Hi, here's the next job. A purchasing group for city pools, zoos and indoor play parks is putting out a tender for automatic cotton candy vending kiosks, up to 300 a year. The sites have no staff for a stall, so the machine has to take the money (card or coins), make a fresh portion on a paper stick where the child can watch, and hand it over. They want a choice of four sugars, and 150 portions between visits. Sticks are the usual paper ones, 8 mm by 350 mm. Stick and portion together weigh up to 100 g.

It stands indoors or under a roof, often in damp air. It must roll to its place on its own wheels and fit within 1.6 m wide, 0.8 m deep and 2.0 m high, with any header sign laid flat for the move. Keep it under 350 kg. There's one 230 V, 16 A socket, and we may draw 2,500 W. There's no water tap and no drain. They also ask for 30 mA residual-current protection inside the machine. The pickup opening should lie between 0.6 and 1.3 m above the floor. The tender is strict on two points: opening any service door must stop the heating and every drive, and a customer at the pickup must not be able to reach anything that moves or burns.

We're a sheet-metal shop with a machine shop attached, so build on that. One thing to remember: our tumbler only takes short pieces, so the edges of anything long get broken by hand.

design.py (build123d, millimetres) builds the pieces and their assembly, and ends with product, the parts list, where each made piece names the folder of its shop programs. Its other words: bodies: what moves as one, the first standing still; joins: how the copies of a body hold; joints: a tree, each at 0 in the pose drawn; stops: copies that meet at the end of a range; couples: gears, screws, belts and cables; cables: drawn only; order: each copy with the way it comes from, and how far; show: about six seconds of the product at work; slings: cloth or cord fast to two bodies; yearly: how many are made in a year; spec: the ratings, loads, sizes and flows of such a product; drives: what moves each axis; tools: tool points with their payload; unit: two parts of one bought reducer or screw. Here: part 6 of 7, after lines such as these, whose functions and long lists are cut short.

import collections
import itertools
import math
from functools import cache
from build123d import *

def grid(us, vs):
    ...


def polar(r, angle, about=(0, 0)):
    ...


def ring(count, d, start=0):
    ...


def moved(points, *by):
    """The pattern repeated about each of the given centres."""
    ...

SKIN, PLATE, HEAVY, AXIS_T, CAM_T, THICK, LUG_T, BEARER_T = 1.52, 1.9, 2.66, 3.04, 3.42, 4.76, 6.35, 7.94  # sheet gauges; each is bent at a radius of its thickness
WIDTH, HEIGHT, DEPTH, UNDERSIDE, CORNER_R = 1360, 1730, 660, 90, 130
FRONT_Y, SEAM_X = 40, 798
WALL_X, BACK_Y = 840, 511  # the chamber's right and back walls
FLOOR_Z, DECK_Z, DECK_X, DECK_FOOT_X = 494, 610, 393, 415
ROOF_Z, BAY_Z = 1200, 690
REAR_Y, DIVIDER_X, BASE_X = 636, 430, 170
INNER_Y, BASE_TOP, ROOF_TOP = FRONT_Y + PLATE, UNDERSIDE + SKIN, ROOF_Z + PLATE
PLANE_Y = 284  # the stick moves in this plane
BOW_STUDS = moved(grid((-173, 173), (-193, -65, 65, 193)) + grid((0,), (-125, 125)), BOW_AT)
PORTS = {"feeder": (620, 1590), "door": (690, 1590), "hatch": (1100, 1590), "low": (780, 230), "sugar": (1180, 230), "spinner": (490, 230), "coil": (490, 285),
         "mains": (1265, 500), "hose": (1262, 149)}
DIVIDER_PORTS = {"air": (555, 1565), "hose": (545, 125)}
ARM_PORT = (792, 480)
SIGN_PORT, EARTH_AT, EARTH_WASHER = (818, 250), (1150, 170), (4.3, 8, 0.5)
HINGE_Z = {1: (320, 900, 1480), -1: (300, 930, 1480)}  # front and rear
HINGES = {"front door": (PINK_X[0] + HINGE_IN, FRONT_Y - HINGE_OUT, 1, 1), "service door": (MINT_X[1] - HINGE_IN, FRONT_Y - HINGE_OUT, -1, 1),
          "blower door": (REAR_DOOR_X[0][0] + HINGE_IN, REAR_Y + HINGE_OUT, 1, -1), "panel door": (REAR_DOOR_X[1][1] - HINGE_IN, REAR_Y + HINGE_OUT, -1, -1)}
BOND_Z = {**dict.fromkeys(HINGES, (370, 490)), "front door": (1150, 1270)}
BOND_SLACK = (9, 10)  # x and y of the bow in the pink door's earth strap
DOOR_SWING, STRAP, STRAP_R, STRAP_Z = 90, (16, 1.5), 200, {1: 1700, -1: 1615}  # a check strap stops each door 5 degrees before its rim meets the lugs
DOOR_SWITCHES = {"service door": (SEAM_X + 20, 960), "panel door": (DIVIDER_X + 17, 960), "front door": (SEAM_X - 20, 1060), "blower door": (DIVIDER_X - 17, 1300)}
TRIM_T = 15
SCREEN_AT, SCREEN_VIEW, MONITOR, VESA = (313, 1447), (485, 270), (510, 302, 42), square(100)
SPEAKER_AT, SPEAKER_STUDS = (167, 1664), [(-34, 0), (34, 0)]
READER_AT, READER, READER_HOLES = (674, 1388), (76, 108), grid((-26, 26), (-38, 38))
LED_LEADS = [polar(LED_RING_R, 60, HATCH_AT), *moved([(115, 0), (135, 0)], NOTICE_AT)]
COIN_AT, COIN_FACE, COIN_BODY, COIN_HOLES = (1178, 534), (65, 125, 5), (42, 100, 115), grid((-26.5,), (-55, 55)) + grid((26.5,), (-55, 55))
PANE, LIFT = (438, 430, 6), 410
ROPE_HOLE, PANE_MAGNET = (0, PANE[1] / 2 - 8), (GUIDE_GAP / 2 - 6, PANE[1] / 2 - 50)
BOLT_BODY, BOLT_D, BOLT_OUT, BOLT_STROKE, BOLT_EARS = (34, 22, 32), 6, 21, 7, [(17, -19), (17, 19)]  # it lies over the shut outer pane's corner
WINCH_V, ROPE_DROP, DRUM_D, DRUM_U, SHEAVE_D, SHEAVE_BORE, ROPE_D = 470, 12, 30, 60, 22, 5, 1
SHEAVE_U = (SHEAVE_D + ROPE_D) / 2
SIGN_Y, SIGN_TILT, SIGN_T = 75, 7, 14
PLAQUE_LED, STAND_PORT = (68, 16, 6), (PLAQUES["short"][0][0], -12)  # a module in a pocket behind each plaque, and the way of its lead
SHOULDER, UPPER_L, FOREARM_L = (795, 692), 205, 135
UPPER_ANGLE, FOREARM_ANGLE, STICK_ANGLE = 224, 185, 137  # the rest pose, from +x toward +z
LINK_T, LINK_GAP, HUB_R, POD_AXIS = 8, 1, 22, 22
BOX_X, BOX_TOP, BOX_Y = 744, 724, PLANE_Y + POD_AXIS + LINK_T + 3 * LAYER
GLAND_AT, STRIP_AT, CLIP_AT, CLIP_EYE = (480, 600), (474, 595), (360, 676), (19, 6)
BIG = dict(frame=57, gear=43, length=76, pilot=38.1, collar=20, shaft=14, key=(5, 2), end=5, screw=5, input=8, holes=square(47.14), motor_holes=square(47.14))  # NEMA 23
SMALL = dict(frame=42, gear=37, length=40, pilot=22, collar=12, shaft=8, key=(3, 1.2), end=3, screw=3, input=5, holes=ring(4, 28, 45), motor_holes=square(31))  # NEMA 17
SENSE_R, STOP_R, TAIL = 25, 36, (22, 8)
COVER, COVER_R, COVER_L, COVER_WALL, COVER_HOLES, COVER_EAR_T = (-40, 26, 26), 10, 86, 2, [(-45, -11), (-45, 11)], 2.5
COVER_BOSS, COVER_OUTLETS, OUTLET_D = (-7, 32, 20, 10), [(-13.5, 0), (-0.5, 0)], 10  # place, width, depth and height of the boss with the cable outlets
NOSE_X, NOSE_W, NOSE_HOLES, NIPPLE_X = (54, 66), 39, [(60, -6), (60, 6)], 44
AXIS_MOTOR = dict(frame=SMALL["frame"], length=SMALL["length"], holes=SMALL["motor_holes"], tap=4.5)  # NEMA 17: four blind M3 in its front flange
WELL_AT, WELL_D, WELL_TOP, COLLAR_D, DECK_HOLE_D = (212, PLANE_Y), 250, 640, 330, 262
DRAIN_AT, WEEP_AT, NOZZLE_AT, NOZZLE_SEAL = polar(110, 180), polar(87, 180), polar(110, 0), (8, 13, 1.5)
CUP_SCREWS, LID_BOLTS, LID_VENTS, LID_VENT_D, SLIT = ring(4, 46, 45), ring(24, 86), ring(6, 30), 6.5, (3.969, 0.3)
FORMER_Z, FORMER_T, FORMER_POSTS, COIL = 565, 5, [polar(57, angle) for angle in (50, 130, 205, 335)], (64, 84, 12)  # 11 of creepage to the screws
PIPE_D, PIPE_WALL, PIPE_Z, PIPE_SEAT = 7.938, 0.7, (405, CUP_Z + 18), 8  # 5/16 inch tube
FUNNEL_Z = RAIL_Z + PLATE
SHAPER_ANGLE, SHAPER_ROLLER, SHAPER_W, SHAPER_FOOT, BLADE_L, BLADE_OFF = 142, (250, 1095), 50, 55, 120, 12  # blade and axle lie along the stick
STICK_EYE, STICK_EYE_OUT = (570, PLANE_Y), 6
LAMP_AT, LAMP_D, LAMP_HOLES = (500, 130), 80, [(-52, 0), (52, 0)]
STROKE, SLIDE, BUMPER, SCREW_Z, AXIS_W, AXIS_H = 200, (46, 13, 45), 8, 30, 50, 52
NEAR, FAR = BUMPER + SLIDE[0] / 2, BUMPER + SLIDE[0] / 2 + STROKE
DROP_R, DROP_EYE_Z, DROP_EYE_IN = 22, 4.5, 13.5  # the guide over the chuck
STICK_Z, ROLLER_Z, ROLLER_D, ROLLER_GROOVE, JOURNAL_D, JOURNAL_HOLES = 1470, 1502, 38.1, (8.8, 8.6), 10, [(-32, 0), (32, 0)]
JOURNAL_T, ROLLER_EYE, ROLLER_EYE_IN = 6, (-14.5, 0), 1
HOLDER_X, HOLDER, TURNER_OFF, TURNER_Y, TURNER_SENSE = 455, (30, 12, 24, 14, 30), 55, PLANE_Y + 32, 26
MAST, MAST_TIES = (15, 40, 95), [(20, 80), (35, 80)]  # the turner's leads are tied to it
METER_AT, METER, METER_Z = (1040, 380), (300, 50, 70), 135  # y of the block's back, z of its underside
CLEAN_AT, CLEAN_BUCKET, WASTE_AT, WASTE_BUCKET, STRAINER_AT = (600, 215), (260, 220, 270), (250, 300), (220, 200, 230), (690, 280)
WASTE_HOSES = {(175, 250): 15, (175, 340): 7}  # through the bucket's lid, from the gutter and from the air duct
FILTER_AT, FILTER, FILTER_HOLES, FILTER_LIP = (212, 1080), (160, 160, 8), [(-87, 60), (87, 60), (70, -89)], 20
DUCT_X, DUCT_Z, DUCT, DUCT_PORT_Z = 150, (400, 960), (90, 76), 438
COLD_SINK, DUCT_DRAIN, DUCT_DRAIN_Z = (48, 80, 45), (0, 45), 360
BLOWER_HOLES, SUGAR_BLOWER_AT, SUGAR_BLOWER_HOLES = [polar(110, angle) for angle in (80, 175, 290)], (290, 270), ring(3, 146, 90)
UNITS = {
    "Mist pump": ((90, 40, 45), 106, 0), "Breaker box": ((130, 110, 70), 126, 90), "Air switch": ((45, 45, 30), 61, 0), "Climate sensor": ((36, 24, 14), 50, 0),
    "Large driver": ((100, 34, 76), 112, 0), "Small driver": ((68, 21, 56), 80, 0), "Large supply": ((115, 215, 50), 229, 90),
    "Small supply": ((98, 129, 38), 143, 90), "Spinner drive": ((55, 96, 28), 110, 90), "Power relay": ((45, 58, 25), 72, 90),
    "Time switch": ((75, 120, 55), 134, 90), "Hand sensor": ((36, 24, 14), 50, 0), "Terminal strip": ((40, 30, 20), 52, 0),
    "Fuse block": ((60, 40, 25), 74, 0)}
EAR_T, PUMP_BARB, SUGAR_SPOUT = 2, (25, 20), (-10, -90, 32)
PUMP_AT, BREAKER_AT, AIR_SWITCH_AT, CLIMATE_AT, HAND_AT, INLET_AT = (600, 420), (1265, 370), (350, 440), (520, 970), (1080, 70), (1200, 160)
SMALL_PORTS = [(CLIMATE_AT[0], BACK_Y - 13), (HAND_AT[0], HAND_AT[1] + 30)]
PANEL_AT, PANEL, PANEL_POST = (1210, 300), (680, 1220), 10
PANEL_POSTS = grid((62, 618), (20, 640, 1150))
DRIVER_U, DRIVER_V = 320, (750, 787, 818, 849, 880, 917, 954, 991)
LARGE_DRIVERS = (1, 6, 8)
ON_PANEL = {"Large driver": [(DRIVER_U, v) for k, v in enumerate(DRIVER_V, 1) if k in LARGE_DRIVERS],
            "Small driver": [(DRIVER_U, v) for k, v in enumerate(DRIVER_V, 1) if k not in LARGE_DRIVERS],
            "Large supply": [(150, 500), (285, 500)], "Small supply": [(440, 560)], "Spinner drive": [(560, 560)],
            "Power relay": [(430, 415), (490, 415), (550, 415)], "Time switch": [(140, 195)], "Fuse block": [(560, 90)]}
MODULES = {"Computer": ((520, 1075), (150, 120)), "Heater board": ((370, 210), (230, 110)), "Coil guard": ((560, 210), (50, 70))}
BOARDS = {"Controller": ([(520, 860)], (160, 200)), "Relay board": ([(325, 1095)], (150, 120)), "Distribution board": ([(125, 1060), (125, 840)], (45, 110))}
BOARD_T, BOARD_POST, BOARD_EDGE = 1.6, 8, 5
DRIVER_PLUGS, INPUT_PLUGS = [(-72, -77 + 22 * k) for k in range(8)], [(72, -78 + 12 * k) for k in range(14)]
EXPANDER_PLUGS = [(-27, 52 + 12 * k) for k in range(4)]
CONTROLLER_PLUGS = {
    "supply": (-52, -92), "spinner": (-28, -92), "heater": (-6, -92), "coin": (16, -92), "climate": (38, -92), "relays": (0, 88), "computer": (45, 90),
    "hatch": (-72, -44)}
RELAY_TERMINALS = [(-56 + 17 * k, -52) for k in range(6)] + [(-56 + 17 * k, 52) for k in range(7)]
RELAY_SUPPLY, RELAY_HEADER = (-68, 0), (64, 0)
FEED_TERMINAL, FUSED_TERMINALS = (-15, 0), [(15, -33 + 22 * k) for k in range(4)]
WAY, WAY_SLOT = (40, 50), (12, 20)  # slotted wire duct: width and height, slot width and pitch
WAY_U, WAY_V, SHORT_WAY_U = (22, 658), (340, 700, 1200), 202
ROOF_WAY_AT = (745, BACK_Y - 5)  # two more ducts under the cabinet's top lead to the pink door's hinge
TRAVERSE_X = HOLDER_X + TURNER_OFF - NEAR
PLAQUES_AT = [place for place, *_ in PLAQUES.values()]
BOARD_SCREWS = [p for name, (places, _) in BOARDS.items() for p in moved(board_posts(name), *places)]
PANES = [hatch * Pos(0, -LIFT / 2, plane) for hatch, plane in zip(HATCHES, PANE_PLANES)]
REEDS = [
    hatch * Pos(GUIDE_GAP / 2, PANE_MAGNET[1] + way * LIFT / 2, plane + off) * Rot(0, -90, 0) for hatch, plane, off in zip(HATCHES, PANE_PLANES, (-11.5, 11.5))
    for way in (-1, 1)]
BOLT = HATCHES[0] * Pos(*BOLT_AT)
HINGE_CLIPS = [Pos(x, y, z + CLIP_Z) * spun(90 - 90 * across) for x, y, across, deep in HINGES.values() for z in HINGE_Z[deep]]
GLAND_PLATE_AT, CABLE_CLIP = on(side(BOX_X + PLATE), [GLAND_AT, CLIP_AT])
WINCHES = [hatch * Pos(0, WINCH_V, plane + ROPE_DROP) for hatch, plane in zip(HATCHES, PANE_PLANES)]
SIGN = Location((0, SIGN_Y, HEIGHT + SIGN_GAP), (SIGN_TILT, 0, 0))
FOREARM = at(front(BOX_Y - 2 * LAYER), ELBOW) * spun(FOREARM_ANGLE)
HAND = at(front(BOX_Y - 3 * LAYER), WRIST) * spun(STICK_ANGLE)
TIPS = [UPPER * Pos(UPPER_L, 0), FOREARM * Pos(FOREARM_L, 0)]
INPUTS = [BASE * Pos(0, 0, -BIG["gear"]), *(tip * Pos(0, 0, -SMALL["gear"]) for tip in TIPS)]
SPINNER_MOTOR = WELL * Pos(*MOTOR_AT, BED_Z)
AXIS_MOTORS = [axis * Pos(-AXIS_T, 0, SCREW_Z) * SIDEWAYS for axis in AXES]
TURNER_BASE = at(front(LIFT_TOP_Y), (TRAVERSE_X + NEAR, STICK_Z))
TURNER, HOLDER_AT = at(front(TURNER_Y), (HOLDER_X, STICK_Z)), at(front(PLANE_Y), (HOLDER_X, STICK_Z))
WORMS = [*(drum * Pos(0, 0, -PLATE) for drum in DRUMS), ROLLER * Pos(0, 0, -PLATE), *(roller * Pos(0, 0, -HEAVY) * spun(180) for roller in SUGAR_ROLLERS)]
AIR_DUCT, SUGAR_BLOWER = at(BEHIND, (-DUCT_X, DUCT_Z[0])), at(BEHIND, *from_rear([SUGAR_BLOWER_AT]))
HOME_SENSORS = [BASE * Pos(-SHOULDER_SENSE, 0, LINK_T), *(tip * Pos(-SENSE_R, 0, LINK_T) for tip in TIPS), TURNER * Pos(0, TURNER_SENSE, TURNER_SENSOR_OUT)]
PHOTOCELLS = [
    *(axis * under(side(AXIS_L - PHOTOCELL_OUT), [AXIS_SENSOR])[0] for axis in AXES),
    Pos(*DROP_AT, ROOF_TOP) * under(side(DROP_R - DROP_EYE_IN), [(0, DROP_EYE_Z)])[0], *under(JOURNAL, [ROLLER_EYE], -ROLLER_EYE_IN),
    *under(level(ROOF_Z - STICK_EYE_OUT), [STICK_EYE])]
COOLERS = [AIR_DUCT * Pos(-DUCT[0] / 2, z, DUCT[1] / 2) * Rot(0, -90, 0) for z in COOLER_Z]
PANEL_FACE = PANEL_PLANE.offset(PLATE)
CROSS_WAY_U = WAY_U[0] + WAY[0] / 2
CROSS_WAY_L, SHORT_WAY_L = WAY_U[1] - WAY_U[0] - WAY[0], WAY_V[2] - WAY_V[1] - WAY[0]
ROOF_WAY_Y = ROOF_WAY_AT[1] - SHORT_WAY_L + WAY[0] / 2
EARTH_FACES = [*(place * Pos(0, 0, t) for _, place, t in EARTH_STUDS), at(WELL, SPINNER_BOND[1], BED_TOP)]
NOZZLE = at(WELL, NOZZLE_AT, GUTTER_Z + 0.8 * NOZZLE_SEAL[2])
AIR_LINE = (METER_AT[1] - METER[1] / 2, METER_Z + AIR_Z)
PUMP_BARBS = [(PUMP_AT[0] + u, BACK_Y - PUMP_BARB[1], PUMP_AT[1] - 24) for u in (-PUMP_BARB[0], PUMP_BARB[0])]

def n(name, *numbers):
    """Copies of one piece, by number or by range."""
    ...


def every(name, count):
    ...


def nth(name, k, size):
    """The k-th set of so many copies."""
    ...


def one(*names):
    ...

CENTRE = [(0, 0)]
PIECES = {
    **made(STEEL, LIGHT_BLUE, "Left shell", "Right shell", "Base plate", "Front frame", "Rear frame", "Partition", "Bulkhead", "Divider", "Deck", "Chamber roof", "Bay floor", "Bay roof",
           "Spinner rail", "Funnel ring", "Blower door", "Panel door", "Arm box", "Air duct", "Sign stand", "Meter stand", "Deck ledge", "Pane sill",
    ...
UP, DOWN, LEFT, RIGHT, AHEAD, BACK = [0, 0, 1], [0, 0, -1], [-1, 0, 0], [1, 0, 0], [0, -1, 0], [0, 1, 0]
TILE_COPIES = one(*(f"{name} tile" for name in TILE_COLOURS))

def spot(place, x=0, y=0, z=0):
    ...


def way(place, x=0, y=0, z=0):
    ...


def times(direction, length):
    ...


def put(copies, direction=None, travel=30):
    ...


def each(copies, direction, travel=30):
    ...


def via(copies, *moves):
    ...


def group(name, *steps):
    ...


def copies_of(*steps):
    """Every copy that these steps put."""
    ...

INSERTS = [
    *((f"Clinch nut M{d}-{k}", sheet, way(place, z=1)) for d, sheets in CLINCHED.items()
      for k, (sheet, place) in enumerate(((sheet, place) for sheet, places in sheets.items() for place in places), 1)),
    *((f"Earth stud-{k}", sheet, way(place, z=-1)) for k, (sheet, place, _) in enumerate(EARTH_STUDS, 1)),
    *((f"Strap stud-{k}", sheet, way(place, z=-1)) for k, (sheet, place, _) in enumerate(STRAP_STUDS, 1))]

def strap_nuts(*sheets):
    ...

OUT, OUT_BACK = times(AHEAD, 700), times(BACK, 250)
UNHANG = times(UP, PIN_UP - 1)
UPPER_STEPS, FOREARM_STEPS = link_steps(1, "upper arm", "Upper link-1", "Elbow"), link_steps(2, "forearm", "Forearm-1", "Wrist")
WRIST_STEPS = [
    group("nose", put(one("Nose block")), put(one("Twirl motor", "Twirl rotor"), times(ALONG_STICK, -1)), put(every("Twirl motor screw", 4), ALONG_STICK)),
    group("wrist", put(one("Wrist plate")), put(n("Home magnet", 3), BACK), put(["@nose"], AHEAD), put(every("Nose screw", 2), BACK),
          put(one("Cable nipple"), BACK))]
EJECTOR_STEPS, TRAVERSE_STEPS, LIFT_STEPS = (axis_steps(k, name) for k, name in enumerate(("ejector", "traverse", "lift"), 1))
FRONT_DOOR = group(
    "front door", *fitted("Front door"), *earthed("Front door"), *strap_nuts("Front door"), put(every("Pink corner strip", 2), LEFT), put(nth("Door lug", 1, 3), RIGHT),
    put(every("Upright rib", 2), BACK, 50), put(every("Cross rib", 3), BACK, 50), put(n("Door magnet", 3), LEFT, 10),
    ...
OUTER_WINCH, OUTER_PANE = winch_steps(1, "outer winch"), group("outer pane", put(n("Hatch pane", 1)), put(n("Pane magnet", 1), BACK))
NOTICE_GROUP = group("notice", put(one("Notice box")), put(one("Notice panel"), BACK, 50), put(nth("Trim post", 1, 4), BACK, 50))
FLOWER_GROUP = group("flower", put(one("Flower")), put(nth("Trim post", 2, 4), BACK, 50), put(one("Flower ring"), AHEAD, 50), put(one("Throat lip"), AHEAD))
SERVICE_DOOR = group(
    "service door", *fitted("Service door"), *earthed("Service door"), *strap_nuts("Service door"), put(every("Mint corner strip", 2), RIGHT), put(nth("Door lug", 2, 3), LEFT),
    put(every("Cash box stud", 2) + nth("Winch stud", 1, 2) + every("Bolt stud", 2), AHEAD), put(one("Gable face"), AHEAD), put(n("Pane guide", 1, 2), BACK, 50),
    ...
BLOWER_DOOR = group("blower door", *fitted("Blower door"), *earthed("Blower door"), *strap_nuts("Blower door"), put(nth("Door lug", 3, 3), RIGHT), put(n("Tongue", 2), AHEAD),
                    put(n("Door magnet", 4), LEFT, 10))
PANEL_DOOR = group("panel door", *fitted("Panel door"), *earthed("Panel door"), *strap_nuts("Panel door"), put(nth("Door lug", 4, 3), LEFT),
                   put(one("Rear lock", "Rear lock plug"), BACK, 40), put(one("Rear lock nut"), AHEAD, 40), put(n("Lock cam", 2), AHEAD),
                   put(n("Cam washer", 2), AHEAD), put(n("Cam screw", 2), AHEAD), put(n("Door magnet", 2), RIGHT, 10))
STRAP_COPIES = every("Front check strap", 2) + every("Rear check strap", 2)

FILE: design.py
DOOR_STEPS = [
    *strap_nuts("Front frame", "Rear frame"), BLOWER_DOOR, via(["@blower door"], UNHANG, OUT_BACK), PANEL_DOOR, via(["@panel door"], UNHANG, OUT_BACK),
    FRONT_DOOR, via(["@front door"], UNHANG, OUT), OUTER_WINCH, OUTER_PANE, NOTICE_GROUP, FLOWER_GROUP, SERVICE_DOOR,
    via(["@service door"], UNHANG, OUT), *(via(n("Hinge clip", k), way(place, x=12)) for k, place in enumerate(HINGE_CLIPS, 1)),
    {"put": STRAP_COPIES, "in_place": "tied"}]
OFF_SIGN = way(SIGN, z=1)
SIGN_STEPS = [
    group("sign", put(one("Sign board")), put(one("Sign stand"), times(OFF_SIGN, -1)), put(every("Stand screw", 4), times(OFF_SIGN, -1)),
          put(every("Plaque lamp", 3), OFF_SIGN),
          put(one("Cloud plaque", "Long plaque", "Short plaque"), OFF_SIGN), put(every("Plaque screw", 6), times(OFF_SIGN, -1))),
    put(["@sign"], UP, 100), *each(one("Tablet ornament", "Badge ornament", "Topper"), UP, 100)]

MOVING = {
    "upper arm": copies_of(*UPPER_STEPS) + one("Shoulder output", "Shoulder cap", "Shoulder cap screw"),
    "forearm": copies_of(*FOREARM_STEPS) + one("Elbow output", "Elbow cap", "Hub screw"),
    "wrist": copies_of(*WRIST_STEPS) + one("Wrist output", "Wrist washer", "Pod", "Nose bearing outer ring") + n("Hub screw", 2) + every("Pod screw", 2),
    "chuck": one("Twirl rotor", "Nose bearing inner ring", "Chuck", "Chuck set screw", "Chuck spring", "Spring screw"), "stick": one("Paper stick"),
    "filter": one("Filter"),
    **{f"{joint.lower()} rotor": one(f"{joint} rotor", f"{joint} pinion") for joint in ("Shoulder", "Elbow", "Wrist")},
    "head": one("Spindle", "Bearing spacer", "Lock nut", "Spindle pulley", "Pulley set screw", "Head cup",
                "Head lid", "Pipe seal") + every("Spindle bearing inner ring", 2) + every("Cup screw", 4) + every("Lid bolt", len(LID_BOLTS)),
    "spinner rotor": one("Spinner rotor", "Motor pulley") + n("Pulley set screw", 2), "shaper roller": one("Shaper roller"),
    "stick roller": one("Stick roller", "Stick roller motor shaft", "Roller set screw"),
    **{
        name: n("Rail block", k) + n("Slide", k) + n("Lead nut", k) + nth("Lead nut screw", k, 2) + nth("Block screw", k, 4) + nth(
            "Slide screw, thread lock", k, 4) + more
        for k, name, more in (
            (1, "ejector", one("Ejector finger")), (2, "traverse", copies_of(*LIFT_STEPS)),
            (3, "lift", one("Turner bracket", "Turner motor") + every("Turner motor screw, thread lock", 4) + n("Home sensor", 4) + n("Sensor nut", 4)))},
    **{f"{name} screw": n("Lead screw", k) for k, name in enumerate(("ejector", "traverse", "lift"), 1)},
    "turner": one("Turner rotor", "Stick holder", "Holder set screw", "Ball plunger", "Stick pusher") + every("Pusher screw", 2) + n("Home magnet", 4),
    **{f"sugar roller {k}": n("Sugar roller", k) + n("Sugar motor shaft", k) + n("Roller coupling", k) + n("Sugar set screw", k) for k in range(1, 5)},
    **{name: copies_of(*steps) for name, steps in zip(HINGES, ([FRONT_DOOR], [SERVICE_DOOR, OUTER_WINCH, NOTICE_GROUP, FLOWER_GROUP], [BLOWER_DOOR], [PANEL_DOOR]))},
    "pane bolt": one("Pane bolt plunger"),
    "service lock": one("Service lock plug", "Lock cam", "Cam washer", "Cam screw"),
    "rear lock": one("Rear lock plug") + n("Lock cam", 2) + n("Cam washer", 2) + n("Cam screw", 2),
    **{f"{name} {part}": [copy for piece in pieces for copy in n(piece, k)] for k, name in enumerate(("outer", "inner"), 1)
       for part, pieces in (("pane", ("Hatch pane", "Pane magnet")), ("drum", ("Rope drum", "Winch motor shaft", "Drum set screw")),
                            ("sheave", ("Rope sheave",)))},
}
OWNER = {copy: body for body, copies in MOVING.items() for copy in copies}  # a copy that is named twice moves with the later body


def hinge(name, parent, place, moves=None, **more):
    return {"name": name, "type": "hinge", "on": parent, "moves": moves or name, "at": spot(place), "axis": way(place, z=1), **more}


def slider(name, parent, place, axis, travel, spare=0, **more):
    return {"name": name, "type": "slide", "on": parent, "moves": name, "at": spot(place), "axis": axis, "range": [-spare, travel - spare], **more}


def door(name, **more):
    x, y, across, deep = HINGES[name]
    return {
        "name": name, "type": "hinge", "on": "cabinet", "moves": name, "at": [x, y, HINGE_Z[deep][1]], "axis": [0, 0, -across * deep], "range": [0, DOOR_SWING],
        "holds_by": "hand", **more}


def arm(upper, forearm, stick):
    """Joint values for these headings of the two links and the stick."""
    return {"shoulder": upper - UPPER_ANGLE, "elbow": forearm - upper - (FOREARM_ANGLE - UPPER_ANGLE), "wrist": stick - forearm - (STICK_ANGLE - FOREARM_ANGLE)}


def drive(joint, fixed, moving, rated, peak, speed, **more):
    return {"joint": joint, "by": [fixed, moving], "rated": rated, "peak": peak, "speed": speed, **more}


def joined(kind, others, *copies):
    return [[copy, other, kind] for copy in copies for other in others]


def paired(kind, copies, others):
    return [[copy, other, kind] for copy, other in zip(copies, others)]


SHELLS, HATCH_PARENTS = one("Left shell", "Right shell"), ("service door", "cabinet")
# MIG seams and stitches on the cabinet and doors, ground flush where they show; TIG on the stainless well and bin
WELDS = [
    *joined("weld", SHELLS + one("Base plate"), *one("Front frame", "Rear frame", "Partition")), *joined("weld", SHELLS, "Base plate-1"),
    *joined("weld", one("Right shell"), "Left shell-1"),
    *joined("weld", one("Base plate"), *every("Bearer", 2), *every("Base tube", 2), *one("Bulkhead", "Divider")),
    *joined("weld", one("Partition"), *one("Bulkhead", "Divider", "Deck", "Chamber roof", "Bay floor", "Bay roof")),
    *joined("weld", every("Spinner rail", 2), "Partition-1"),
    *joined("weld", one("Front frame"), *one("Bulkhead", "Deck", "Chamber roof", "Bay floor", "Bay roof"), *every("Spinner rail", 2),
            *n("Frame lug", range(1, 7)), "Deck ledge-1"),
    *joined("weld", one("Left shell", "Bulkhead"), *one("Deck", "Chamber roof")),
    *joined("weld", one("Right shell"), *one("Bulkhead", "Bay floor", "Bay roof")),
    *joined("weld", one("Rear frame"), "Divider-1", *n("Frame lug", range(7, 13))), *joined("weld", n("Spinner rail", 1), "Funnel ring-1"),
    *joined("weld", one("Front door"), *every("Pink corner strip", 2), *nth("Door lug", 1, 3), "Tongue-1", *every("Upright rib", 2), *every("Cross rib", 3)),
    *joined("weld", every("Mint corner strip", 2), "Service door-1"), *joined("weld", one("Service door"), *nth("Door lug", 2, 3)),
    *joined("weld", one("Blower door"), *nth("Door lug", 3, 3), "Tongue-2"), *joined("weld", one("Panel door"), *nth("Door lug", 4, 3)),
    *joined("weld", one("Gutter"), *one("Gutter lip", "Inner ring", "Well liner")),
    *joined("weld", one("Well flange"), *one("Well liner", "Well collar"), *every("Well spacer", 4)),
    *joined("weld", one("Motor cheek", "Outlet cheek"), *every("Bin wall", 2), *every("Trough side", 2))]
FITS = [
    *paired("press", every("Hinge pin", 12), every("Frame lug", 12)), *joined("press", one("Left shell"), *every("Pane stud", len(BOW_STUDS))),
    *joined("press", one("Partition"), *every("Panel post", len(PANEL_POSTS))),
    *([copy, f"{sheet}-1", "press"] for copy, sheet, _ in INSERTS),
    *joined("press", one("Front door"), *every("Saddle stud", 4), *every("Speaker stud", 2)),
    *joined("press", one("Service door"), *every("Cash box stud", 2), *nth("Winch stud", 1, 2), *every("Bolt stud", 2)),
    *joined("press", one("Bulkhead"), *nth("Winch stud", 2, 2)), *joined("press", one("Electrical plate"), *every("Board post", len(BOARD_SCREWS))),
    *paired("press", every("Stop pin", 4), one("Shoulder plate", "Shoulder plate", "Upper link", "Forearm")),
    *(one(f"{joint} pinion", f"{joint} rotor") + ["press"] for joint in ("Shoulder", "Elbow", "Wrist")),
    *paired("press", every("Screw bush", 3), every("Axis bed", 3)),
    *joined("press", one("Chuck"), "Nose bearing inner ring-1"), *joined("press", one("Spindle housing"), "Spindle bearing outer ring-1"),
    *joined("press", one("Spindle"), "Pipe seal-1"), *paired("snap", every("Hinge clip", 12), every("Hinge pin", 12)),
    *joined("magnet", one("Partition"), "Intake filter-1"),
    *paired("snap", every("Grommet", len(PORTS) + 4), one(*["Partition"] * len(PORTS), "Bulkhead", "Divider", "Divider", "Deck"))]
BONDS = [
    *joined("glue", one("Pipe cap"), "Sugar pipe-1"), *joined("glue", one("Nose block"), "Nose bearing outer ring-1"),
    *paired("glue", every("Home magnet", 4), one("Upper link", "Forearm", "Wrist plate", "Stick holder")),
    *paired("glue", every("Pane magnet", 2), every("Hatch pane", 2)),
    *paired("glue", every("Pane limit switch", 4), n("Pane guide", 1, 3, 5, 7)), *paired("glue", every("Bumper", 6), n("Axis bed", 1, 1, 2, 2, 3, 3)),
    *paired("glue", one("Front frame", "Rear frame"), every("Door buffer", 2)),
    *joined("glue", one("Electrical plate"), *every("Long wire duct", 2), *every("Cross wire duct", 3), "Short wire duct-1"),
    *joined("glue", one("Awning rail"), *TILE_COPIES, *every("Awning cheek", 2)),
    *paired("glue", one("Cart face", "Notice panel", "Flower ring", "Throat lip"), one("Cart wall", "Notice box", "Flower", "Flower")),
    *joined("glue", one("Notice panel"), *nth("Trim post", 1, 4)), *joined("glue", one("Flower"), *nth("Trim post", 2, 4)),
    *joined("glue", one("Gable face"), *one("Throat", "Flower lamp", "Notice lamp")), *joined("glue", one("Sign board"), *every("Plaque lamp", 3)),
    *joined("glue", one("Left shell"), "Short wire duct-2", "Cross wire duct-4"), *joined("glue", every("Upright rib", 2) + every("Cross rib", 3), "Door seal-1"),
    *paired("glue", one("Side trim", "Gable verge", "Window glass", "Induction coil"), one("Left shell", "Service door", "Front door", "Coil former")),
    *paired("glue", one("Front frame", "Rear frame") * 2, every("Door switch", 4)),
    *paired("glue", one(*map(str.capitalize, DOOR_SWITCHES)), every("Door magnet", 4))]
RESTS = [
    *joined("rests", one("Base plate"), *one("Clean water bucket", "Waste bucket")), *joined("rests", one("Clean water bucket"), "Suction strainer-1"),
    *joined("rests", one("Meter block"), *every("Sugar canister", 4)),
    *paired("rests", one("Drain funnel", "Sign stand", "Sign stand", "Tablet ornament", "Badge ornament", "Topper", "Topper"),
            one("Funnel ring", "Left shell", "Right shell", "Right shell", "Tablet ornament", "Tablet ornament", "Badge ornament"))]
ELBOW_AS_DRAWN, WRIST_AS_DRAWN = FOREARM_ANGLE - UPPER_ANGLE, STICK_ANGLE - FOREARM_ANGLE
RAISED = 154 - UPPER_ANGLE
ROPE_RATIO = 360 / (math.pi * (DRUM_D + ROPE_D))
WINDING, SHAPING, LOWERED = arm(192, 117, 180), arm(174, 138, SHAPER_ANGLE), arm(215, 115, 142)
UPRIGHT, TURNED_OVER, PASSING, SERVING = arm(215, 115, 90), arm(215, 115, 55), arm(135, 25, 12), arm(80, -30, 40)


# Supply rails
#   230 V 11 A   inlet > 30 mA breaker > time switch > three supplies and heater relay K1, which switches nothing else; the earth core has a stud of its own
#   earth        a strap from the cabinet to each door, to the electrical plate with the supplies' cases, and to the spinner's bed on its rubber mounts
#   24 V 15 A    large supply 1 > stop relay K2 > distribution boards 1 and 2 (a fuse for each stepper driver) and the spinner drive
#   24 V 15 A    large supply 2 > controller, climate relay K3 (10 A), and K2's second pole > relay board
#   12 V 8.5 A   small supply > computer with the card reader, coil guard, and the fuse block: 1 touchscreen, 2 chamber, flower and notice lamps, 3 sign
#   5 V 1 A      made on the controller, for its logic, the drivers' inputs and the climate sensor
# Stop circuit: the switches of all four doors lie in series with the coil of K2, which feeds the drivers and, by the relay board, the coils of K1 and K3,
#   so that any open door cuts the heater and every motor; the coil guard opens K1 as well.
# Hatch: a spring throws the bolt over the shut outer pane. Its coil lies across the outer winch's motor, so it draws back only while that runs. Its contact, made only
#   when it is thrown, feeds the 5 V of the step inputs of drivers 1 to 4: with the hatch open the arm holds the stick out, and cannot move whatever the program does.
# Motors, each on a four-core cable
#   drivers 1 to 4: shoulder (2.8 A), elbow and wrist (1.7 A), twirl (0.8 A); 2 to 4 go by the arm's terminal strip and its loops
#   drivers 5 to 8: ejector, traverse, lift, turner (1.7 A); spinner drive: spinner motor (5 A, with Hall leads)
#   relays 1 to 4: outer and inner winch, up and down; 5: stick roller; 6 to 9: sugar motors; 10: mist pump; 11: sugar blower; 12: coil of K1; 13: coil of K3
#   K3: circulation blower on one pole, coolers on the other. The worm gears hold the panes, and the arm has no brakes.
#   heater board: two litz leads of 6 mm2 (30 A) to the coil, by a port of their own and outside the ducts
# Sensors, each on a three-core cable; the reed switches and the speaker on two-core ones
#   controller inputs 1 to 3: the arm's home switches; 4: turner; 5 to 8; 9 and 10: outer pane shut and open; 11 and 15: inner pane shut and open;
#   12; 13: hand sensor; 14: air switch; 16: head at temperature, from the heater board; 17: stick in the chuck; 18: K2's auxiliary contact
#   coin acceptor and climate sensor: their own plugs on the controller; head sensor: heater board, which holds the head at 170 C; thermocouple: coil guard;
#   screen, reader and speaker: computer
# The controller's plugs, one housing to each pin-out: with 24 V, JST XH of 3 ways (inputs) and 4 (coin acceptor); without, JST PH of 2 (hatch bolt),
#   3 (feeder's drivers), 4 (heater), 5 (climate sensor), 6 (spinner drive) and 7 (computer); the arm's drivers, behind the bolt's contact, Molex KK 254
BLACK, GREY, RED, WHITE, EARTH, HOSE = "black rubber", "#8a8d90 plastic", "#b82820 plastic", "white plastic", "#9cb820 plastic", "#e4e8e4 plastic"
DUCTS = dict(L=(0, WAY_U[0]), S=(0, SHORT_WAY_U), R=(0, WAY_U[1]), B=(1, WAY_V[0]), M=(1, WAY_V[1]), T=(1, WAY_V[2]))  # which of u and v is fixed, and at what
LANES = itertools.cycle(grid((0, -3, 3), (30, 34, 38, 42)))
PORT_LANES = collections.defaultdict(lambda: iter(ring(12, 21) + ring(6, 10.6) + CENTRE))
ROOF_LANES = itertools.cycle(grid([ROOF_WAY_AT[0] + x for x in (-8, 0, 8)], range(1688, 1713, 6)))


def cable(d, finish, *stations):
    """It runs straight from station to station, round bends of 3.5 diameters.
    A body's name fixes the stations after it to that body; a station with a heading is passed in a free curve."""
    body, stops = "cabinet", []
    for station in stations:
        if isinstance(station, str):
            body = station
        else:
            stops.append((body, *map(Vector, station)) if len(station) == 2 else (body, Vector(*station), None))
    legs = [b[1] - a[1] for a, b in zip(stops, stops[1:])]
    corners = list(zip(legs[:1] + legs, legs + legs[-1:]))
    wanted = [0 if heading else 3.5 * d * math.tan(math.radians(before.get_angle(after) / 2)) for (*_, heading), (before, after) in zip(stops, corners)]
    share = [1, *(0.98 * leg.length / max(a + b, 0.98 * leg.length) for leg, a, b in zip(legs, wanted, wanted[1:])), 1]
    through = []
    for k, ((body, point, heading), (before, after)) in enumerate(zip(stops, corners)):
        back = wanted[k] * min(share[k:k + 2])
        bend = [(point - before.normalized() * back, before), (point + after.normalized() * back, after)]
        for p, along in [(point, heading or after)] if heading or back < 0.5 else bend:
            through.append([body, [round(v, 2) for v in p], [round(v, 3) for v in along.normalized()]])
    return {"d": d, "finish": finish, "through": through}


def terminal(name, k=1, pole=0):
    """One of the four terminals of a unit on the electrical plate: u, v and height."""
    (w, h, deep), (u, v) = UNITS[name][0], ON_PANEL[name][k - 1]
    return u + w * (2 * pole - 3) / 10, v + h / 2 - 1 - min(8, 0.3 * h), deep


def coil_tab(k, pole=0):
    """The tabs of a power relay's coil (0) and auxiliary contact (1), at the end away from its main terminals."""
    (w, h, deep), (u, v) = UNITS["Power relay"][0], ON_PANEL["Power relay"][k - 1]
    return u + w * (2 * pole - 1) / 4, v - h / 2 + 6, deep - 8


def driver(k, pole):
    kind = "Large driver" if k in LARGE_DRIVERS else "Small driver"
    return terminal(kind, ON_PANEL[kind].index((DRIVER_U, DRIVER_V[k - 1])) + 1, pole)


def plug(name, place, k=1):
    return (*moved([place], BOARDS[name][0][k - 1])[0], BOARD_POST + BOARD_T - PLATE)


def header(name, pole):
    (u, v), (w, h) = MODULES[name]
    return u + w * (pole - 2.5) / 10, v + h / 2 - 7, 20 + BOARD_T


def ducted(start, ducts, end):
    """From a terminal through the named wire ducts, to another terminal or out at the last duct's end (1 the top, -1 the bottom)."""
    shift, height = next(LANES)

    def tail(point, duct):
        fixed, middle = DUCTS[duct]
        first_slot, toward = CROSS_WAY_U * fixed, math.copysign(1, point[fixed] - middle)
        slot = first_slot + WAY_SLOT[1] * round((point[1 - fixed] - first_slot) / WAY_SLOT[1]) + shift
        beside = lambda off, h: (slot, middle + toward * off, h) if fixed else (middle + toward * off, slot, h)
        top = point[2] + 22
        return [point, (*point[:2], max(top, height)), *([beside(58, top), beside(36, height)] if top > 48 else [beside(24, height)]), beside(0, height)]

    corners = [(*(DUCTS[duct][1] for duct in sorted(pair, key=DUCTS.get)), height) for pair in zip(ducts, ducts[1:])]
    last = [(DUCTS[ducts[-1]][1] + 3 * shift, PANEL[1] * (end > 0) + 10 * end, height)] if end in (-1, 1) else tail(end, ducts[-1])[::-1]
    return [spot(PANEL_FACE.location, *point) for point in tail(start, ducts[0]) + corners + last]


def port(name):
    """Through a grommet in the partition, from the rear."""
    x, z = moved([next(PORT_LANES[name])], PORTS[name])[0]
    return [(x, BACK_Y + 32, z), (x, BACK_Y - 20, z)]


def to_feeder(start, ducts):
    return ducted(start, ducts + "R", 1) + port("feeder")


def to_roof(start, ducts, y):
    """Into the duct under the cabinet's top, and forward in it to y."""
    (x, z), (behind, ahead) = next(ROOF_LANES), port("door")
    entry = ROOF_WAY_AT[1] - WAY_SLOT[1]
    return ducted(start, ducts + "R", 1) + [behind, (ahead[0], entry, ahead[2]), (ahead[0], entry, z), (x, entry, z), (x, y, z)]


def to_front_door(start, ducts, low):
    """On along the cross duct, and down in a loop that lets the door swing."""
    run = to_roof(start, ducts, ROOF_WAY_Y)
    z = run[-1][2]
    return run + [((ROOF_WAY_AT[0] - WAY[0] / 2 - CROSS_WAY_L, ROOF_WAY_Y, z), LEFT), "front door", ((88, 44, low), [-0.4, -0.9, 0]), ((70, 20, low + 60), UP)]


def hanging(start, ducts, y):
    """Out of a slot of the roof duct, from which it hangs to a moving part of the feeder."""
    run = to_roof(start, ducts, y)
    return run + [((ROOF_WAY_AT[0] - WAY[0] / 2 - 5, y, run[-1][2]), LEFT)]


def to_sign(off):
    """Out of the roof duct and up through the gland."""
    x, y = moved([off], SIGN_PORT)[0]
    run = to_roof(FUSES[3], "", SIGN_PORT[1] - 4)
    z = run[-1][2]
    return run + [(790, SIGN_PORT[1] - 4, z), (x, y, min(z, 1690)), (x, y, HEIGHT + 15), (x, y - 25, HEIGHT + 12)]


def sign_wire(finish, off, shift, *tail):
    """An ornament's wire, which hangs down the doors' seam to a shrouded plug."""
    x, tip, last = SIGN_PORT[0] + shift, Vector(*tail[-1]), Vector(*tail[-2])
    return [
        cable(2, finish, *to_sign(off), (x + 4, 170, HEIGHT + 3), (x + 18, -6, HEIGHT + 6), (x + 22, -6, 1660), (x + 6, -20, 1585), (x - 8, -20, 1370),
              (x - 6, -20, 1210), *tail),
        cable(6, "black plastic", tail[-1], tuple(tip + (tip - last).normalized() * 16))]


def to_hatch(start, ducts):
    return ducted(start, ducts + "L", 1) + port("hatch")


def to_blowers(start, ducts):
    y, z = moved([next(PORT_LANES["air"])], DIVIDER_PORTS["air"])[0]
    return ducted(start, ducts + "R", 1) + [(DIVIDER_X + 70, y, PANEL_AT[1] + PANEL[1] + 45), (DIVIDER_X + 40, y, z), (DIVIDER_X - 40, y, z)]


def to_arm_box(start, ducts):
    x, y = moved([next(PORT_LANES["arm"]) for _ in range(2)][:1], ARM_PORT)[0]
    behind, ahead = port("low")
    return ducted(start, ducts + "R", -1) + [(620, behind[1], behind[2]), behind, (behind[0], y, behind[2]), (x, y, FLOOR_Z - 40), (x, y, FLOOR_Z + 40)]


def strip(pole):
    """Into a terminal of the strip in the arm box."""
    (w, h, deep), (y, z) = UNITS["Terminal strip"][0], STRIP_AT
    return [(WALL_X - deep - off, y + w * (2 * pole - 3) / 10, GLAND_AT[1]) for off in (24, 0)]


def into_cover(k, outlet):
    """From behind a motor cover, through one of its two outlets, to the motor."""
    return [(spot(TIPS[k], COVER_OUTLETS[outlet][0], 0, z), AHEAD) for z in (-COVER_L - COVER_BOSS[3] - 5, -SMALL["gear"] - SMALL["length"])]


def out_of_cover(k, outlet):
    return [(point, BACK) for point, _ in into_cover(k, outlet)[::-1]]


def sensor_lead(place, length=12):
    return [spot(place, z=-20 - length), spot(place, z=-20)]


def worm_lead(place):
    return [spot(place, x, 0, -12.5) for x in (84, 62)]


def controller_input(k):
    return plug("Controller", (INPUT_PLUGS + EXPANDER_PLUGS)[k - 1])


def relay_output(k):
    return plug("Relay board", RELAY_TERMINALS[k - 1])


def heater_lead(angle):
    """Under the deck, up between the coil's former and the gutter's lip, and in to the coil."""
    (x, y), z = polar(69, angle, WELL_AT), FORMER_Z + FORMER_T + 8
    return [(x, BACK_Y - 40, 440), (x, y, 440), (x, y, z), (*polar(COIL[1] / 2, angle, WELL_AT), z)]


def led_lead(k):
    """Through the service door and its gable to a strip."""
    x, z = LED_LEADS[k]
    return [(x, 12, z), (x, -TRIM_T, z)]


def rope(k, name):
    sheave_r, drum_r = (SHEAVE_D + ROPE_D) / 2, (DRUM_D + ROPE_D) / 2
    up, across = way(WINCHES[k], y=1), way(WINCHES[k], x=1)
    return cable(ROPE_D, "stainless steel", f"{name} pane", (spot(PANES[k], *ROPE_HOLE), way(PANES[k], z=1)),
                 (spot(PANES[k], 0, ROPE_HOLE[1] + 3, PANE[2]), up), (spot(PANES[k], 0, ROPE_HOLE[1] + 24), up), HATCH_PARENTS[k],
                 (spot(WINCHES[k], 0, 0, -ROPE_DROP), up), (spot(WINCHES[k], SHEAVE_U, sheave_r, -ROPE_DROP), across), f"{name} drum",
                 (spot(WINCHES[k], DRUM_U, drum_r, -ROPE_DROP), across))


K1, K2, K3 = ([terminal("Power relay", k, pole) for pole in range(4)] for k in (3, 1, 2))
SUPPLY_1, SUPPLY_2, SUPPLY_12, TIMER, SPINNER_DRIVE, FUSES = ([terminal(name, k, pole) for pole in range(4)] for name, k in (
    ("Large supply", 1), ("Large supply", 2), ("Small supply", 1), ("Time switch", 1), ("Spinner drive", 1), ("Fuse block", 1)))
K1_COIL, K2_COIL, K3_COIL = (coil_tab(k) for k in (3, 1, 2))
BREAKER = [(BREAKER_AT[0] + x, BACK_Y - UNITS["Breaker box"][0][2], BREAKER_AT[1] + 46) for x in (-39, 39)]
TO_BREAKER = [
    [(PORTS["mains"][0] + way * 5, y, PORTS["mains"][1]) for y in (BACK_Y + 60, BACK_Y - 105)] + [(x, y - 35, z), (x, y, z)]
    for way, (x, y, z) in zip((-1, 1), BREAKER)]
INLET_BACK = (INLET_AT[0], REAR_Y - 22, INLET_AT[1])
LUGS = [Vector(*spot(face, z=5.5)) for face in EARTH_FACES]
EARTH_STRAPS = [
    cable(3.5, EARTH, (LUGS[1] + (0, 0, 2), UP), (LUGS[3] - (0, 0, 28), UP), (LUGS[3] - (0, 0, 2), UP)),
    cable(3.5, EARTH, (spot(EARTH_FACES[-1], y=3, z=2.2), BACK), (LUGS[2] - (0, 50, 0), BACK), (LUGS[2] - (0, 2.5, 0), BACK)),
    # the pink door's strap runs up along its hinge, between rim and seal, and straightens as the door opens
    cable(3.5, EARTH, (LUGS[4] + (0, 0, 2), UP), ((*BOND_SLACK, sum(BOND_Z["front door"]) / 2), UP), "front door", (LUGS[5] - (0, 0, 2), UP)),
    *(cable(3.5, EARTH, (frame + (2 * across, 0, 0), (across, 0, 0)), name, (door + (2 * across, 0, 0), (-across, 0, 0)))
      for (name, (_, _, across, _)), frame, door in zip(list(HINGES.items())[1:], LUGS[6::2], LUGS[7::2]))]
MAINS = [
    cable(8, BLACK, INLET_BACK, (INLET_AT[0], 575, INLET_AT[1]), (1280, 575, 260), *TO_BREAKER[1]),
    cable(3.5, EARTH, (INLET_AT[0] - 10, *INLET_BACK[1:]), (INLET_AT[0] - 10, 590, INLET_AT[1]), (EARTH_AT[0], 540, EARTH_AT[1]),
          (EARTH_AT[0], BACK_Y + 10, EARTH_AT[1])),
    cable(7, BLACK, *ducted(TIMER[0], "BL", -1), (1188, 560, 262), (1250, 571, 262), *TO_BREAKER[0]),
    *(cable(5, BLACK, *ducted(TIMER[3], ducts, end))
      for ducts, end in (("BLM", SUPPLY_1[0]), ("BLM", SUPPLY_2[0]), ("BLM", SUPPLY_12[0]), ("B", K1[0]))),
    cable(5, BLACK, *ducted(K1[3], "B", header("Heater board", 0)))]
ON_THE_PLATE = [
    *(cable(4.5, RED, *ducted(*run))
      for run in (
          (SUPPLY_1[3], "MLB", K2[0]), (SUPPLY_2[3], "MLB", K2[1]), *((SUPPLY_2[2], "MLB", pole) for pole in K3[:2]), (K2[2], "BRM", SPINNER_DRIVE[0]),
          (K2[3], "BLMS", plug("Relay board", RELAY_SUPPLY)),
          *((K2[2], "BL", plug("Distribution board", FEED_TERMINAL, k)) for k in (1, 2)), (SUPPLY_2[1], "M", plug("Controller", CONTROLLER_PLUGS["supply"])),
          (SUPPLY_12[1], "MRT", header("Computer", 0)), (SUPPLY_12[2], "MRB", header("Coil guard", 0)), (SUPPLY_12[3], "MR", FUSES[0]))),
    *(cable(4, RED, *ducted(plug("Distribution board", FUSED_TERMINALS[k % 4], 2 - k // 4), "S", driver(k + 1, 0))) for k in range(8)),
    *(cable(3.5, GREY, *(spot(PANEL_FACE.location, *p) for p in (a, (*a[:2], b[2] + 20), (*b[:2], b[2] + 20), b)))
      for a, b in ((plug("Controller", place), driver(k, 3)) for k, place in enumerate(DRIVER_PLUGS, 1))),
    *(cable(3.5, GREY, *ducted(*run))
      for run in (
          (plug("Controller", CONTROLLER_PLUGS["relays"]), "RT", plug("Relay board", RELAY_HEADER)),
          (plug("Controller", CONTROLLER_PLUGS["computer"]), "RT", header("Computer", 1)),
          (plug("Controller", CONTROLLER_PLUGS["spinner"]), "M", SPINNER_DRIVE[1]),
          (plug("Controller", CONTROLLER_PLUGS["heater"]), "MRB", header("Heater board", 5)),
          (relay_output(12), "TRB", header("Coil guard", 2)), (header("Coil guard", 3), "B", K1_COIL), (relay_output(13), "TRB", K3_COIL),
          (controller_input(16), "TRB", header("Heater board", 4)), (controller_input(18), "TRB", coil_tab(1, 1)), (SUPPLY_2[2], "MLB", K2_COIL)))]

ARM_CABLES = [
    cable(5, GREY, *to_arm_box(driver(1, 1), "SM"), *(spot(INPUTS[0], 10, y, 10 - BIG["length"]) for y in (-90, -BIG["frame"] / 2))),
    *(cable(5, GREY, *to_arm_box(start, ducts), *strip(pole))
      for start, ducts, pole in ((driver(2, 1), "SM", 0), (driver(3, 1), "SM", 1), (driver(4, 1), "SM", 3))),
    *(cable(3, GREY, *to_arm_box(controller_input(k), ""), *strip(0)) for k in (1, 2, 3)),
    cable(3, BLACK, spot(HOME_SENSORS[0], z=-20), *(spot(CABLE_CLIP, CLIP_EYE[0], v, CLIP_EYE[1]) for v in (SHOULDER[1] - CLIP_AT[1], -50)), *strip(0)),
    cable(9, BLACK, (strip(2)[1], LEFT), ((BOX_X - 28, *GLAND_AT), LEFT), ((678, 482, 572), DOWN), ((615, 492, 503), LEFT), ((548, 492, 558), UP),
          ((598, 492, 608), RIGHT), "upper arm", (spot(TIPS[0], COVER_OUTLETS[0][0], 0, -135), [0.3, -1, -0.3]), *into_cover(0, 0)),
    cable(8, BLACK, "upper arm", *out_of_cover(0, 1), "forearm", (spot(FOREARM, FOREARM_L / 2 - 8, 0, -146), way(FOREARM, x=1)), *into_cover(1, 0)),
    cable(4.5, BLACK, "forearm", *out_of_cover(1, 1), (spot(TIPS[1], 26, 0, -124), way(FOREARM, x=1)), "wrist", (spot(HAND, NIPPLE_X + 6, 0, -80), AHEAD),
          (spot(HAND, NIPPLE_X, 0, -16), AHEAD), (spot(HAND, NIPPLE_X, 0, LINK_T - 2), AHEAD)),
    # past the nipple its four cores lie flat, under the twirl motor to its rear end
    cable(1.3, BLACK, "wrist", *(spot(HAND, x, 0, LINK_T + z) for x, z in ((NIPPLE_X, -2), (NIPPLE_X, 3), (NOSE_X[0] - 36, 3), (NOSE_X[0] - 36, 14), (NOSE_X[0] - 30, 14)))),
    *(
        cable(3, BLACK, body,
              *(spot(tip, *p) for p in ((-SENSE_R, 0, LINK_T - 20), (-SENSE_R - 6, 0, -30), (-SENSE_R - 6, 0, -70), (-SMALL["frame"] / 2, 0, -70))))
        for body, tip in zip(("upper arm", "forearm"), TIPS))]
LEFT_RISER, RIGHT_RISER, RISER_Y, RISER_TOP = 400, 790, BACK_Y - 20, PORTS["feeder"][1]
LIFT_X, TIES = TRAVERSE_X + NEAR, [spot(TURNER_BASE, -SLIDE[0] / 2 - 2 * HEAVY - 3, v, z) for z, v in MAST_TIES]
SIGN_PLUG = [(x, 62, HEIGHT + 3.5) for x in (590, 560)]
FEEDER_CABLES = [
    cable(5, GREY, *to_feeder(driver(5, 1), "ST"), (LEFT_RISER, RISER_Y, RISER_TOP), (LEFT_RISER - 15, RISER_Y, 1234), spot(AXIS_MOTORS[0], 0, -21, -30)),
    cable(5, GREY, *to_feeder(driver(6, 1), "ST"), (446, 478, RISER_TOP - 20), spot(AXIS_MOTORS[1], 0, 21, -30)),
    cable(5, GREY, *hanging(driver(7, 1), "ST", 426), "traverse", ((LIFT_X, 431, 1600), DOWN), (spot(AXIS_MOTORS[2], z=-AXIS_MOTOR["length"]), DOWN)),
    cable(5, GREY, *hanging(driver(8, 1), "ST", 386), "lift", (TIES[0], DOWN), (HOLDER_X, TIES[0][1], STICK_Z), spot(TURNER, z=-AXIS_MOTOR["length"])),
    cable(3, GREY, *hanging(controller_input(4), "", 366), "lift", (TIES[1], DOWN), *sensor_lead(HOME_SENSORS[3], 45)),
    cable(3, GREY, *to_feeder(controller_input(5), ""), (LEFT_RISER - 30, RISER_Y + 10, RISER_TOP), (LEFT_RISER - 30, RISER_Y + 10, 1228),
          (64, RISER_Y + 10, 1228), *sensor_lead(PHOTOCELLS[0])),
    cable(3, GREY, *to_feeder(controller_input(6), ""), (RIGHT_RISER - 20, RISER_Y, RISER_TOP), *sensor_lead(PHOTOCELLS[1], 15)),
    cable(3, GREY, *hanging(controller_input(7), "", 446), "traverse", ((LIFT_X + 35, 437, 1600), DOWN),
          (LIFT_X + 35, 437, 1212), *sensor_lead(PHOTOCELLS[2], 13)),
    cable(3, GREY, *to_feeder(controller_input(8), ""), (RIGHT_RISER, RISER_Y, RISER_TOP), (RIGHT_RISER, RISER_Y, ROOF_TOP + DROP_EYE_Z),
          *sensor_lead(PHOTOCELLS[3], 106.5)),
    cable(3, GREY, *to_feeder(controller_input(12), ""), (600, RISER_Y, 1665), (435, RISER_Y, 1665), (435, PLANE_Y + ROLLER_EYE[0], 1665),
          (453, PLANE_Y + ROLLER_EYE[0], 1560), *sensor_lead(PHOTOCELLS[4])),
    cable(3, GREY, *to_feeder(controller_input(17), "T"), (RIGHT_RISER + 32, RISER_Y, RISER_TOP), (RIGHT_RISER + 32, RISER_Y, ROOF_TOP + 4),
          (RIGHT_RISER + 32, PLANE_Y - 45, ROOF_TOP + 4), (STICK_EYE[0], PLANE_Y - 45, ROOF_TOP + 4), (STICK_EYE[0], PLANE_Y - 24, ROOF_TOP + 25),
          *sensor_lead(PHOTOCELLS[5], 13)),
    cable(4, RED, *to_feeder(relay_output(5), "ST"), (42, RISER_Y, RISER_TOP + 10), *worm_lead(WORMS[2])),
    cable(3, GREY, *to_feeder(plug("Controller", CONTROLLER_PLUGS["climate"]), "M"), (LEFT_RISER + 15, RISER_Y + 8, RISER_TOP),
          (LEFT_RISER + 15, SMALL_PORTS[0][1], 1260), (*SMALL_PORTS[0], 1260), (*SMALL_PORTS[0], CLIMATE_AT[1] + 10)),
    cable(4, WHITE, *to_feeder(FUSES[2], ""), (RIGHT_RISER + 15, RISER_Y, RISER_TOP), (RIGHT_RISER + 15, RISER_Y, 1250),
          (RIGHT_RISER + 15, LAMP_AT[1], 1250), (*LAMP_AT, 1250), (*LAMP_AT, ROOF_TOP + 18))]
SIGN_CABLES = [
    *sign_wire(BLACK, (-2, -1), -3, (812, -20, 1110), (795, -20, 1050), (762, -22, 1005)),
    *sign_wire(BLACK, (2, -1), 1, (818, -20, 1110), (812, -26, 1060), (806, -28, 1030)),
    *sign_wire("#4a3420 plastic", (0, -2.5), -1, (815, -22, 1110), (815, -40, 1075), (815, -54, 1044)),
    *sign_wire("#4a3420 plastic", (2, 1.5), 3, (820, -20, 1150), (823, -24, 1115), (825, -27, 1088)),
    cable(2.5, BLACK, *to_sign((-1.3, 1.7)), (790, 170, HEIGHT + 2), (720, 85, HEIGHT + 2), (640, *SIGN_PLUG[0][1:]), SIGN_PLUG[0]), cable(7, "black plastic", *SIGN_PLUG),
    *(cable(2.5, BLACK, SIGN_PLUG[1], (500, *SIGN_PLUG[1][1:]), (x, 110, HEIGHT + 1.5), *(spot(SIGN, *point) for point in (*run, (*place, -9), (*place, SIGN_T))))
      for x, place, run in zip((470, 465, 460), PLAQUES_AT, ([(478, 90, -9)], [(520, 110, -9)], [(520, 180, -12), (STAND_PORT[0], 180, STAND_PORT[1])])))]
FRONT_DOOR_CABLES = [
    cable(d, finish, *to_front_door(start, ducts, low), *run)
    for d, finish, start, ducts, low, run in (
        (5, BLACK, header("Computer", 2), "T", 1520, [(70, 24, 1615), (150, 28, 1615), (150, 30, SCREEN_AT[1] + MONITOR[1] / 2 - 25)]),
        (4, RED, FUSES[1], "", 1528, [(70, 24, 1623), (190, 28, 1623), (190, 30, SCREEN_AT[1] + MONITOR[1] / 2 - 25)]),
        (4, GREY, header("Computer", 3), "T", 1536, [(70, 22, 1631), (110, 22, SPEAKER_AT[1]), (SPEAKER_AT[0] - 15, 22, SPEAKER_AT[1])]),
        (4, BLACK, header("Computer", 4), "T", 1544, [(70, 28, 1639), (READER_AT[0], 28, 1639), (READER_AT[0], 22, READER_AT[1]), (READER_AT[0], 0, READER_AT[1])]))]
HINGE_LOOP = [[(1270 + off, RISER_Y - 30, 1620), (1270 + off, 80, 1630 + off), "service door", (1275 + off, 22, 1630 + off)] for off in (0, 6, 12, 18, -6, -12)]
HATCH_CABLES = [
    cable(4, RED, *to_hatch(relay_output(1), "SM"), *HINGE_LOOP[0], (936, 55, 1635), *worm_lead(WORMS[0])),
    cable(4, RED, *to_hatch(relay_output(3), "SM"), (900, 470, 1640), *worm_lead(WORMS[1])),
    *(
        cable(4, GREY, *to_hatch(controller_input(9 + k), "T"), *HINGE_LOOP[1 + k], (878 + 4 * k, 18, 1636 + 6 * k), spot(REEDS[k], 0, 44, 9.5 + 4 * k),
              spot(REEDS[k], 0, 14, 2.5))
        for k in (0, 1)),
    cable(4, GREY, *to_hatch(controller_input(15), "T"), (900, 478, 1600), spot(REEDS[3], 8, 38, 10), spot(REEDS[3], 0, 14, 2.5)),
    cable(4, GREY, *to_hatch(controller_input(11), "T"), (870, 472, 1580), spot(REEDS[2], 10, 60, 14), spot(REEDS[2], 0, 14, 2.5)),
    cable(3, GREY, *to_hatch(controller_input(13), "T"), (HAND_AT[0], RISER_Y, 1240), (*SMALL_PORTS[1], 1240), (*SMALL_PORTS[1], ROOF_Z - 11),
          (HAND_AT[0], HAND_AT[1] + 2.4, ROOF_Z - 11)),
    cable(4, GREY, *to_hatch(plug("Controller", CONTROLLER_PLUGS["coin"]), "M"), *HINGE_LOOP[3], (1335, 10, 1600), (1335, 10, COIN_AT[1]),
          (COIN_AT[0] + COIN_BODY[0] / 2, 10, COIN_AT[1])),
    cable(4, RED, "service door", *worm_lead(WORMS[0])[::-1], (900, 10, 1610), (832, 10, 1610), spot(BOLT, 13.5, BOLT_BODY[1] / 2, 8.5)),
    cable(4, GREY, *to_hatch(plug("Controller", CONTROLLER_PLUGS["hatch"]), "M"), *HINGE_LOOP[4], (1240, 8, 1655), (820, 8, 1655), spot(BOLT, 25.5, BOLT_BODY[1] / 2, 6.5)),
    cable(4, WHITE, *to_hatch(FUSES[2], "RB"), *HINGE_LOOP[5], (LED_LEADS[2][0], 12, 1618), *led_lead(2)),
    cable(4, WHITE, "service door", *led_lead(1)[::-1], *led_lead(0))]
SWITCH_X = {name: x for name, (x, _) in DOOR_SWITCHES.items()}
STOP_CIRCUIT = [
    cable(4, GREY, *run, (SWITCH_X[name], run[-1][1], DOOR_SWITCHES[name][1] + 14)) for name, run in {
        "service door": [*to_hatch(K2_COIL, "B"), (910, RISER_Y - 20, 1400), (910, FRONT_Y - 3, 1400), (SWITCH_X["service door"], FRONT_Y - 3, 1400)],
        "front door": [*to_feeder(K2_COIL, "B"), (776, 460, 1570), (776, 90, 1570), (776, FRONT_Y - 3, 1300), (SWITCH_X["front door"] - 2, FRONT_Y - 3, 1150)],
        "panel door": [*ducted(K2_COIL, "BR", 1), (480, 600, 1545), (480, REAR_Y + 3, 1500), (SWITCH_X["panel door"], REAR_Y + 3, 1450)],
        "blower door": [*to_blowers(K2_COIL, "B"), (380, 600, 1545), (380, REAR_Y + 3, 1500), (SWITCH_X["blower door"], REAR_Y + 3, 1450)]}.items()]
LOWER_CABLES = [
    *(cable(4, RED, *ducted(relay_output(6 + k), "SML", -1), *port("sugar"), (spot(motor)[0], RISER_Y - 20, 112), *worm_lead(motor))
      for k, motor in enumerate(WORMS[3:])),
    cable(4, RED, *ducted(relay_output(10), "TR", -1), (640, 543, 250), *port("low"), (700, 440, 440), (PUMP_AT[0] + 27, 440, PUMP_AT[1] + 13),
          (PUMP_AT[0] + 27, BACK_Y - 45, PUMP_AT[1] + 13)),
    cable(5, GREY, *ducted(SPINNER_DRIVE[3], "MR", -1), *port("spinner"), (420, 470, 390), (400, 184, 390), (WELL_AT[0], 184, 390), spot(SPINNER_MOTOR, z=-75)),
    *(cable(5, WHITE, *(spot(PANEL_FACE.location, *point) for point in (start, (*start[:2], 72), (700, 20 + 8 * k, 72))), *port("coil"), *heater_lead(angle))
      for k, (start, angle) in enumerate(((header("Heater board", 2), 65), (header("Heater board", 3), 80)))),
    cable(3, GREY, *ducted(header("Heater board", 4), "BR", -1), *port("spinner"), *heater_lead(97)),
    cable(3, GREY, *ducted(header("Coil guard", 5), "BR", -1), *port("spinner"), *heater_lead(110)),
    cable(5, RED, *to_blowers(K3[2], "B"), (340, 600, FILTER_AT[1]), (FILTER_AT[0] + 42, 600, FILTER_AT[1])),
    *(cable(4, BLACK, *to_blowers(K3[3], "B"), (360 + 6 * k, 551, spot(place)[2] + 60), spot(place, 0, 60, 36), spot(place, 0, 32, 36))
      for k, place in enumerate(COOLERS)),
    cable(4, RED, *to_blowers(relay_output(11), "T"), (400, 580, SUGAR_BLOWER_AT[1]), (SUGAR_BLOWER_AT[0] + 27, 580, SUGAR_BLOWER_AT[1])),
    cable(3, GREY, *to_blowers(controller_input(14), ""), (390, 570, 500), (AIR_SWITCH_AT[0] + 13, 570, AIR_SWITCH_AT[1] + 13),
          (AIR_SWITCH_AT[0] + 13, BACK_Y + PLATE + 30, AIR_SWITCH_AT[1] + 13))]
SPOUT, CONDENSATE = spot(SUGAR_BLOWER, *SUGAR_SPOUT), spot(AIR_DUCT, DUCT_DRAIN[0], SKIN, DUCT_DRAIN[1])
DRAIN_MOUTH, CONDENSATE_MOUTH = WASTE_HOSES
HOSES = [
    cable(14, HOSE, SPOUT, (*SPOUT[:2], DIVIDER_PORTS["hose"][1]), (DIVIDER_X + 100, *DIVIDER_PORTS["hose"]), (PORTS["hose"][0] - 160, 565, AIR_LINE[1] - 24),
          (PORTS["hose"][0], 565, AIR_LINE[1] - 10), (PORTS["hose"][0], BACK_Y - 2, AIR_LINE[1]), (PORTS["hose"][0], *AIR_LINE),
          (METER_AT[0] + METER[0] / 2 + 8, *AIR_LINE)),
    cable(14, HOSE, (METER_AT[0] - METER[0] / 2 - 8, *AIR_LINE), (780, *AIR_LINE), (750, 365, 345), (400, 365, 345), (*WELL_AT, 345),
          (*WELL_AT, PIPE_Z[0] + 18)),
    cable(15, HOSE, (WELL_AT[0] + DRAIN_AT[0], PLANE_Y, FUNNEL_Z - 10), (WELL_AT[0] + DRAIN_AT[0], PLANE_Y, 420), (*DRAIN_MOUTH, 360), (*DRAIN_MOUTH, 260)),
    cable(7, HOSE, CONDENSATE, (*CONDENSATE[:2], DUCT_DRAIN_Z), (DUCT_X, 470, DUCT_DRAIN_Z), (*CONDENSATE_MOUTH, DUCT_DRAIN_Z - 8), (*CONDENSATE_MOUTH, 260)),
    cable(7, HOSE, PUMP_BARBS[0], (*PUMP_BARBS[0][:2], 358), (450, 440, 358), (WELL_AT[0] + NOZZLE_AT[0], PLANE_Y, 440), spot(NOZZLE, z=-10)),
    cable(7, HOSE, PUMP_BARBS[1], (*PUMP_BARBS[1][:2], 354), (STRAINER_AT[0], 400, 385), (*STRAINER_AT, 400), (*STRAINER_AT, BASE_TOP + 30)),
    cable(4, HOSE, (AIR_SWITCH_AT[0], 525, AIR_SWITCH_AT[1] - 22), (AIR_SWITCH_AT[0], 525, 360), (SUGAR_BLOWER_AT[0] + 30, 540, SUGAR_BLOWER_AT[1] + 52))]
CABLES = MAINS + EARTH_STRAPS + ON_THE_PLATE + ARM_CABLES + FEEDER_CABLES + SIGN_CABLES + FRONT_DOOR_CABLES + HATCH_CABLES + STOP_CIRCUIT + LOWER_CABLES + HOSES + [
    rope(k, name) for k, name in enumerate(("outer", "inner"))]

product = {
    "name": "Automatic cotton candy vending kiosk with a four-axis robot arm",
    "yearly": 300,
    "pieces": PIECES,
    "bodies": {"cabinet": one("Base plate"), **{body: [copy for copy, owner in OWNER.items() if owner == body] for body in MOVING}},
    "joins": WELDS + FITS + BONDS + RESTS,
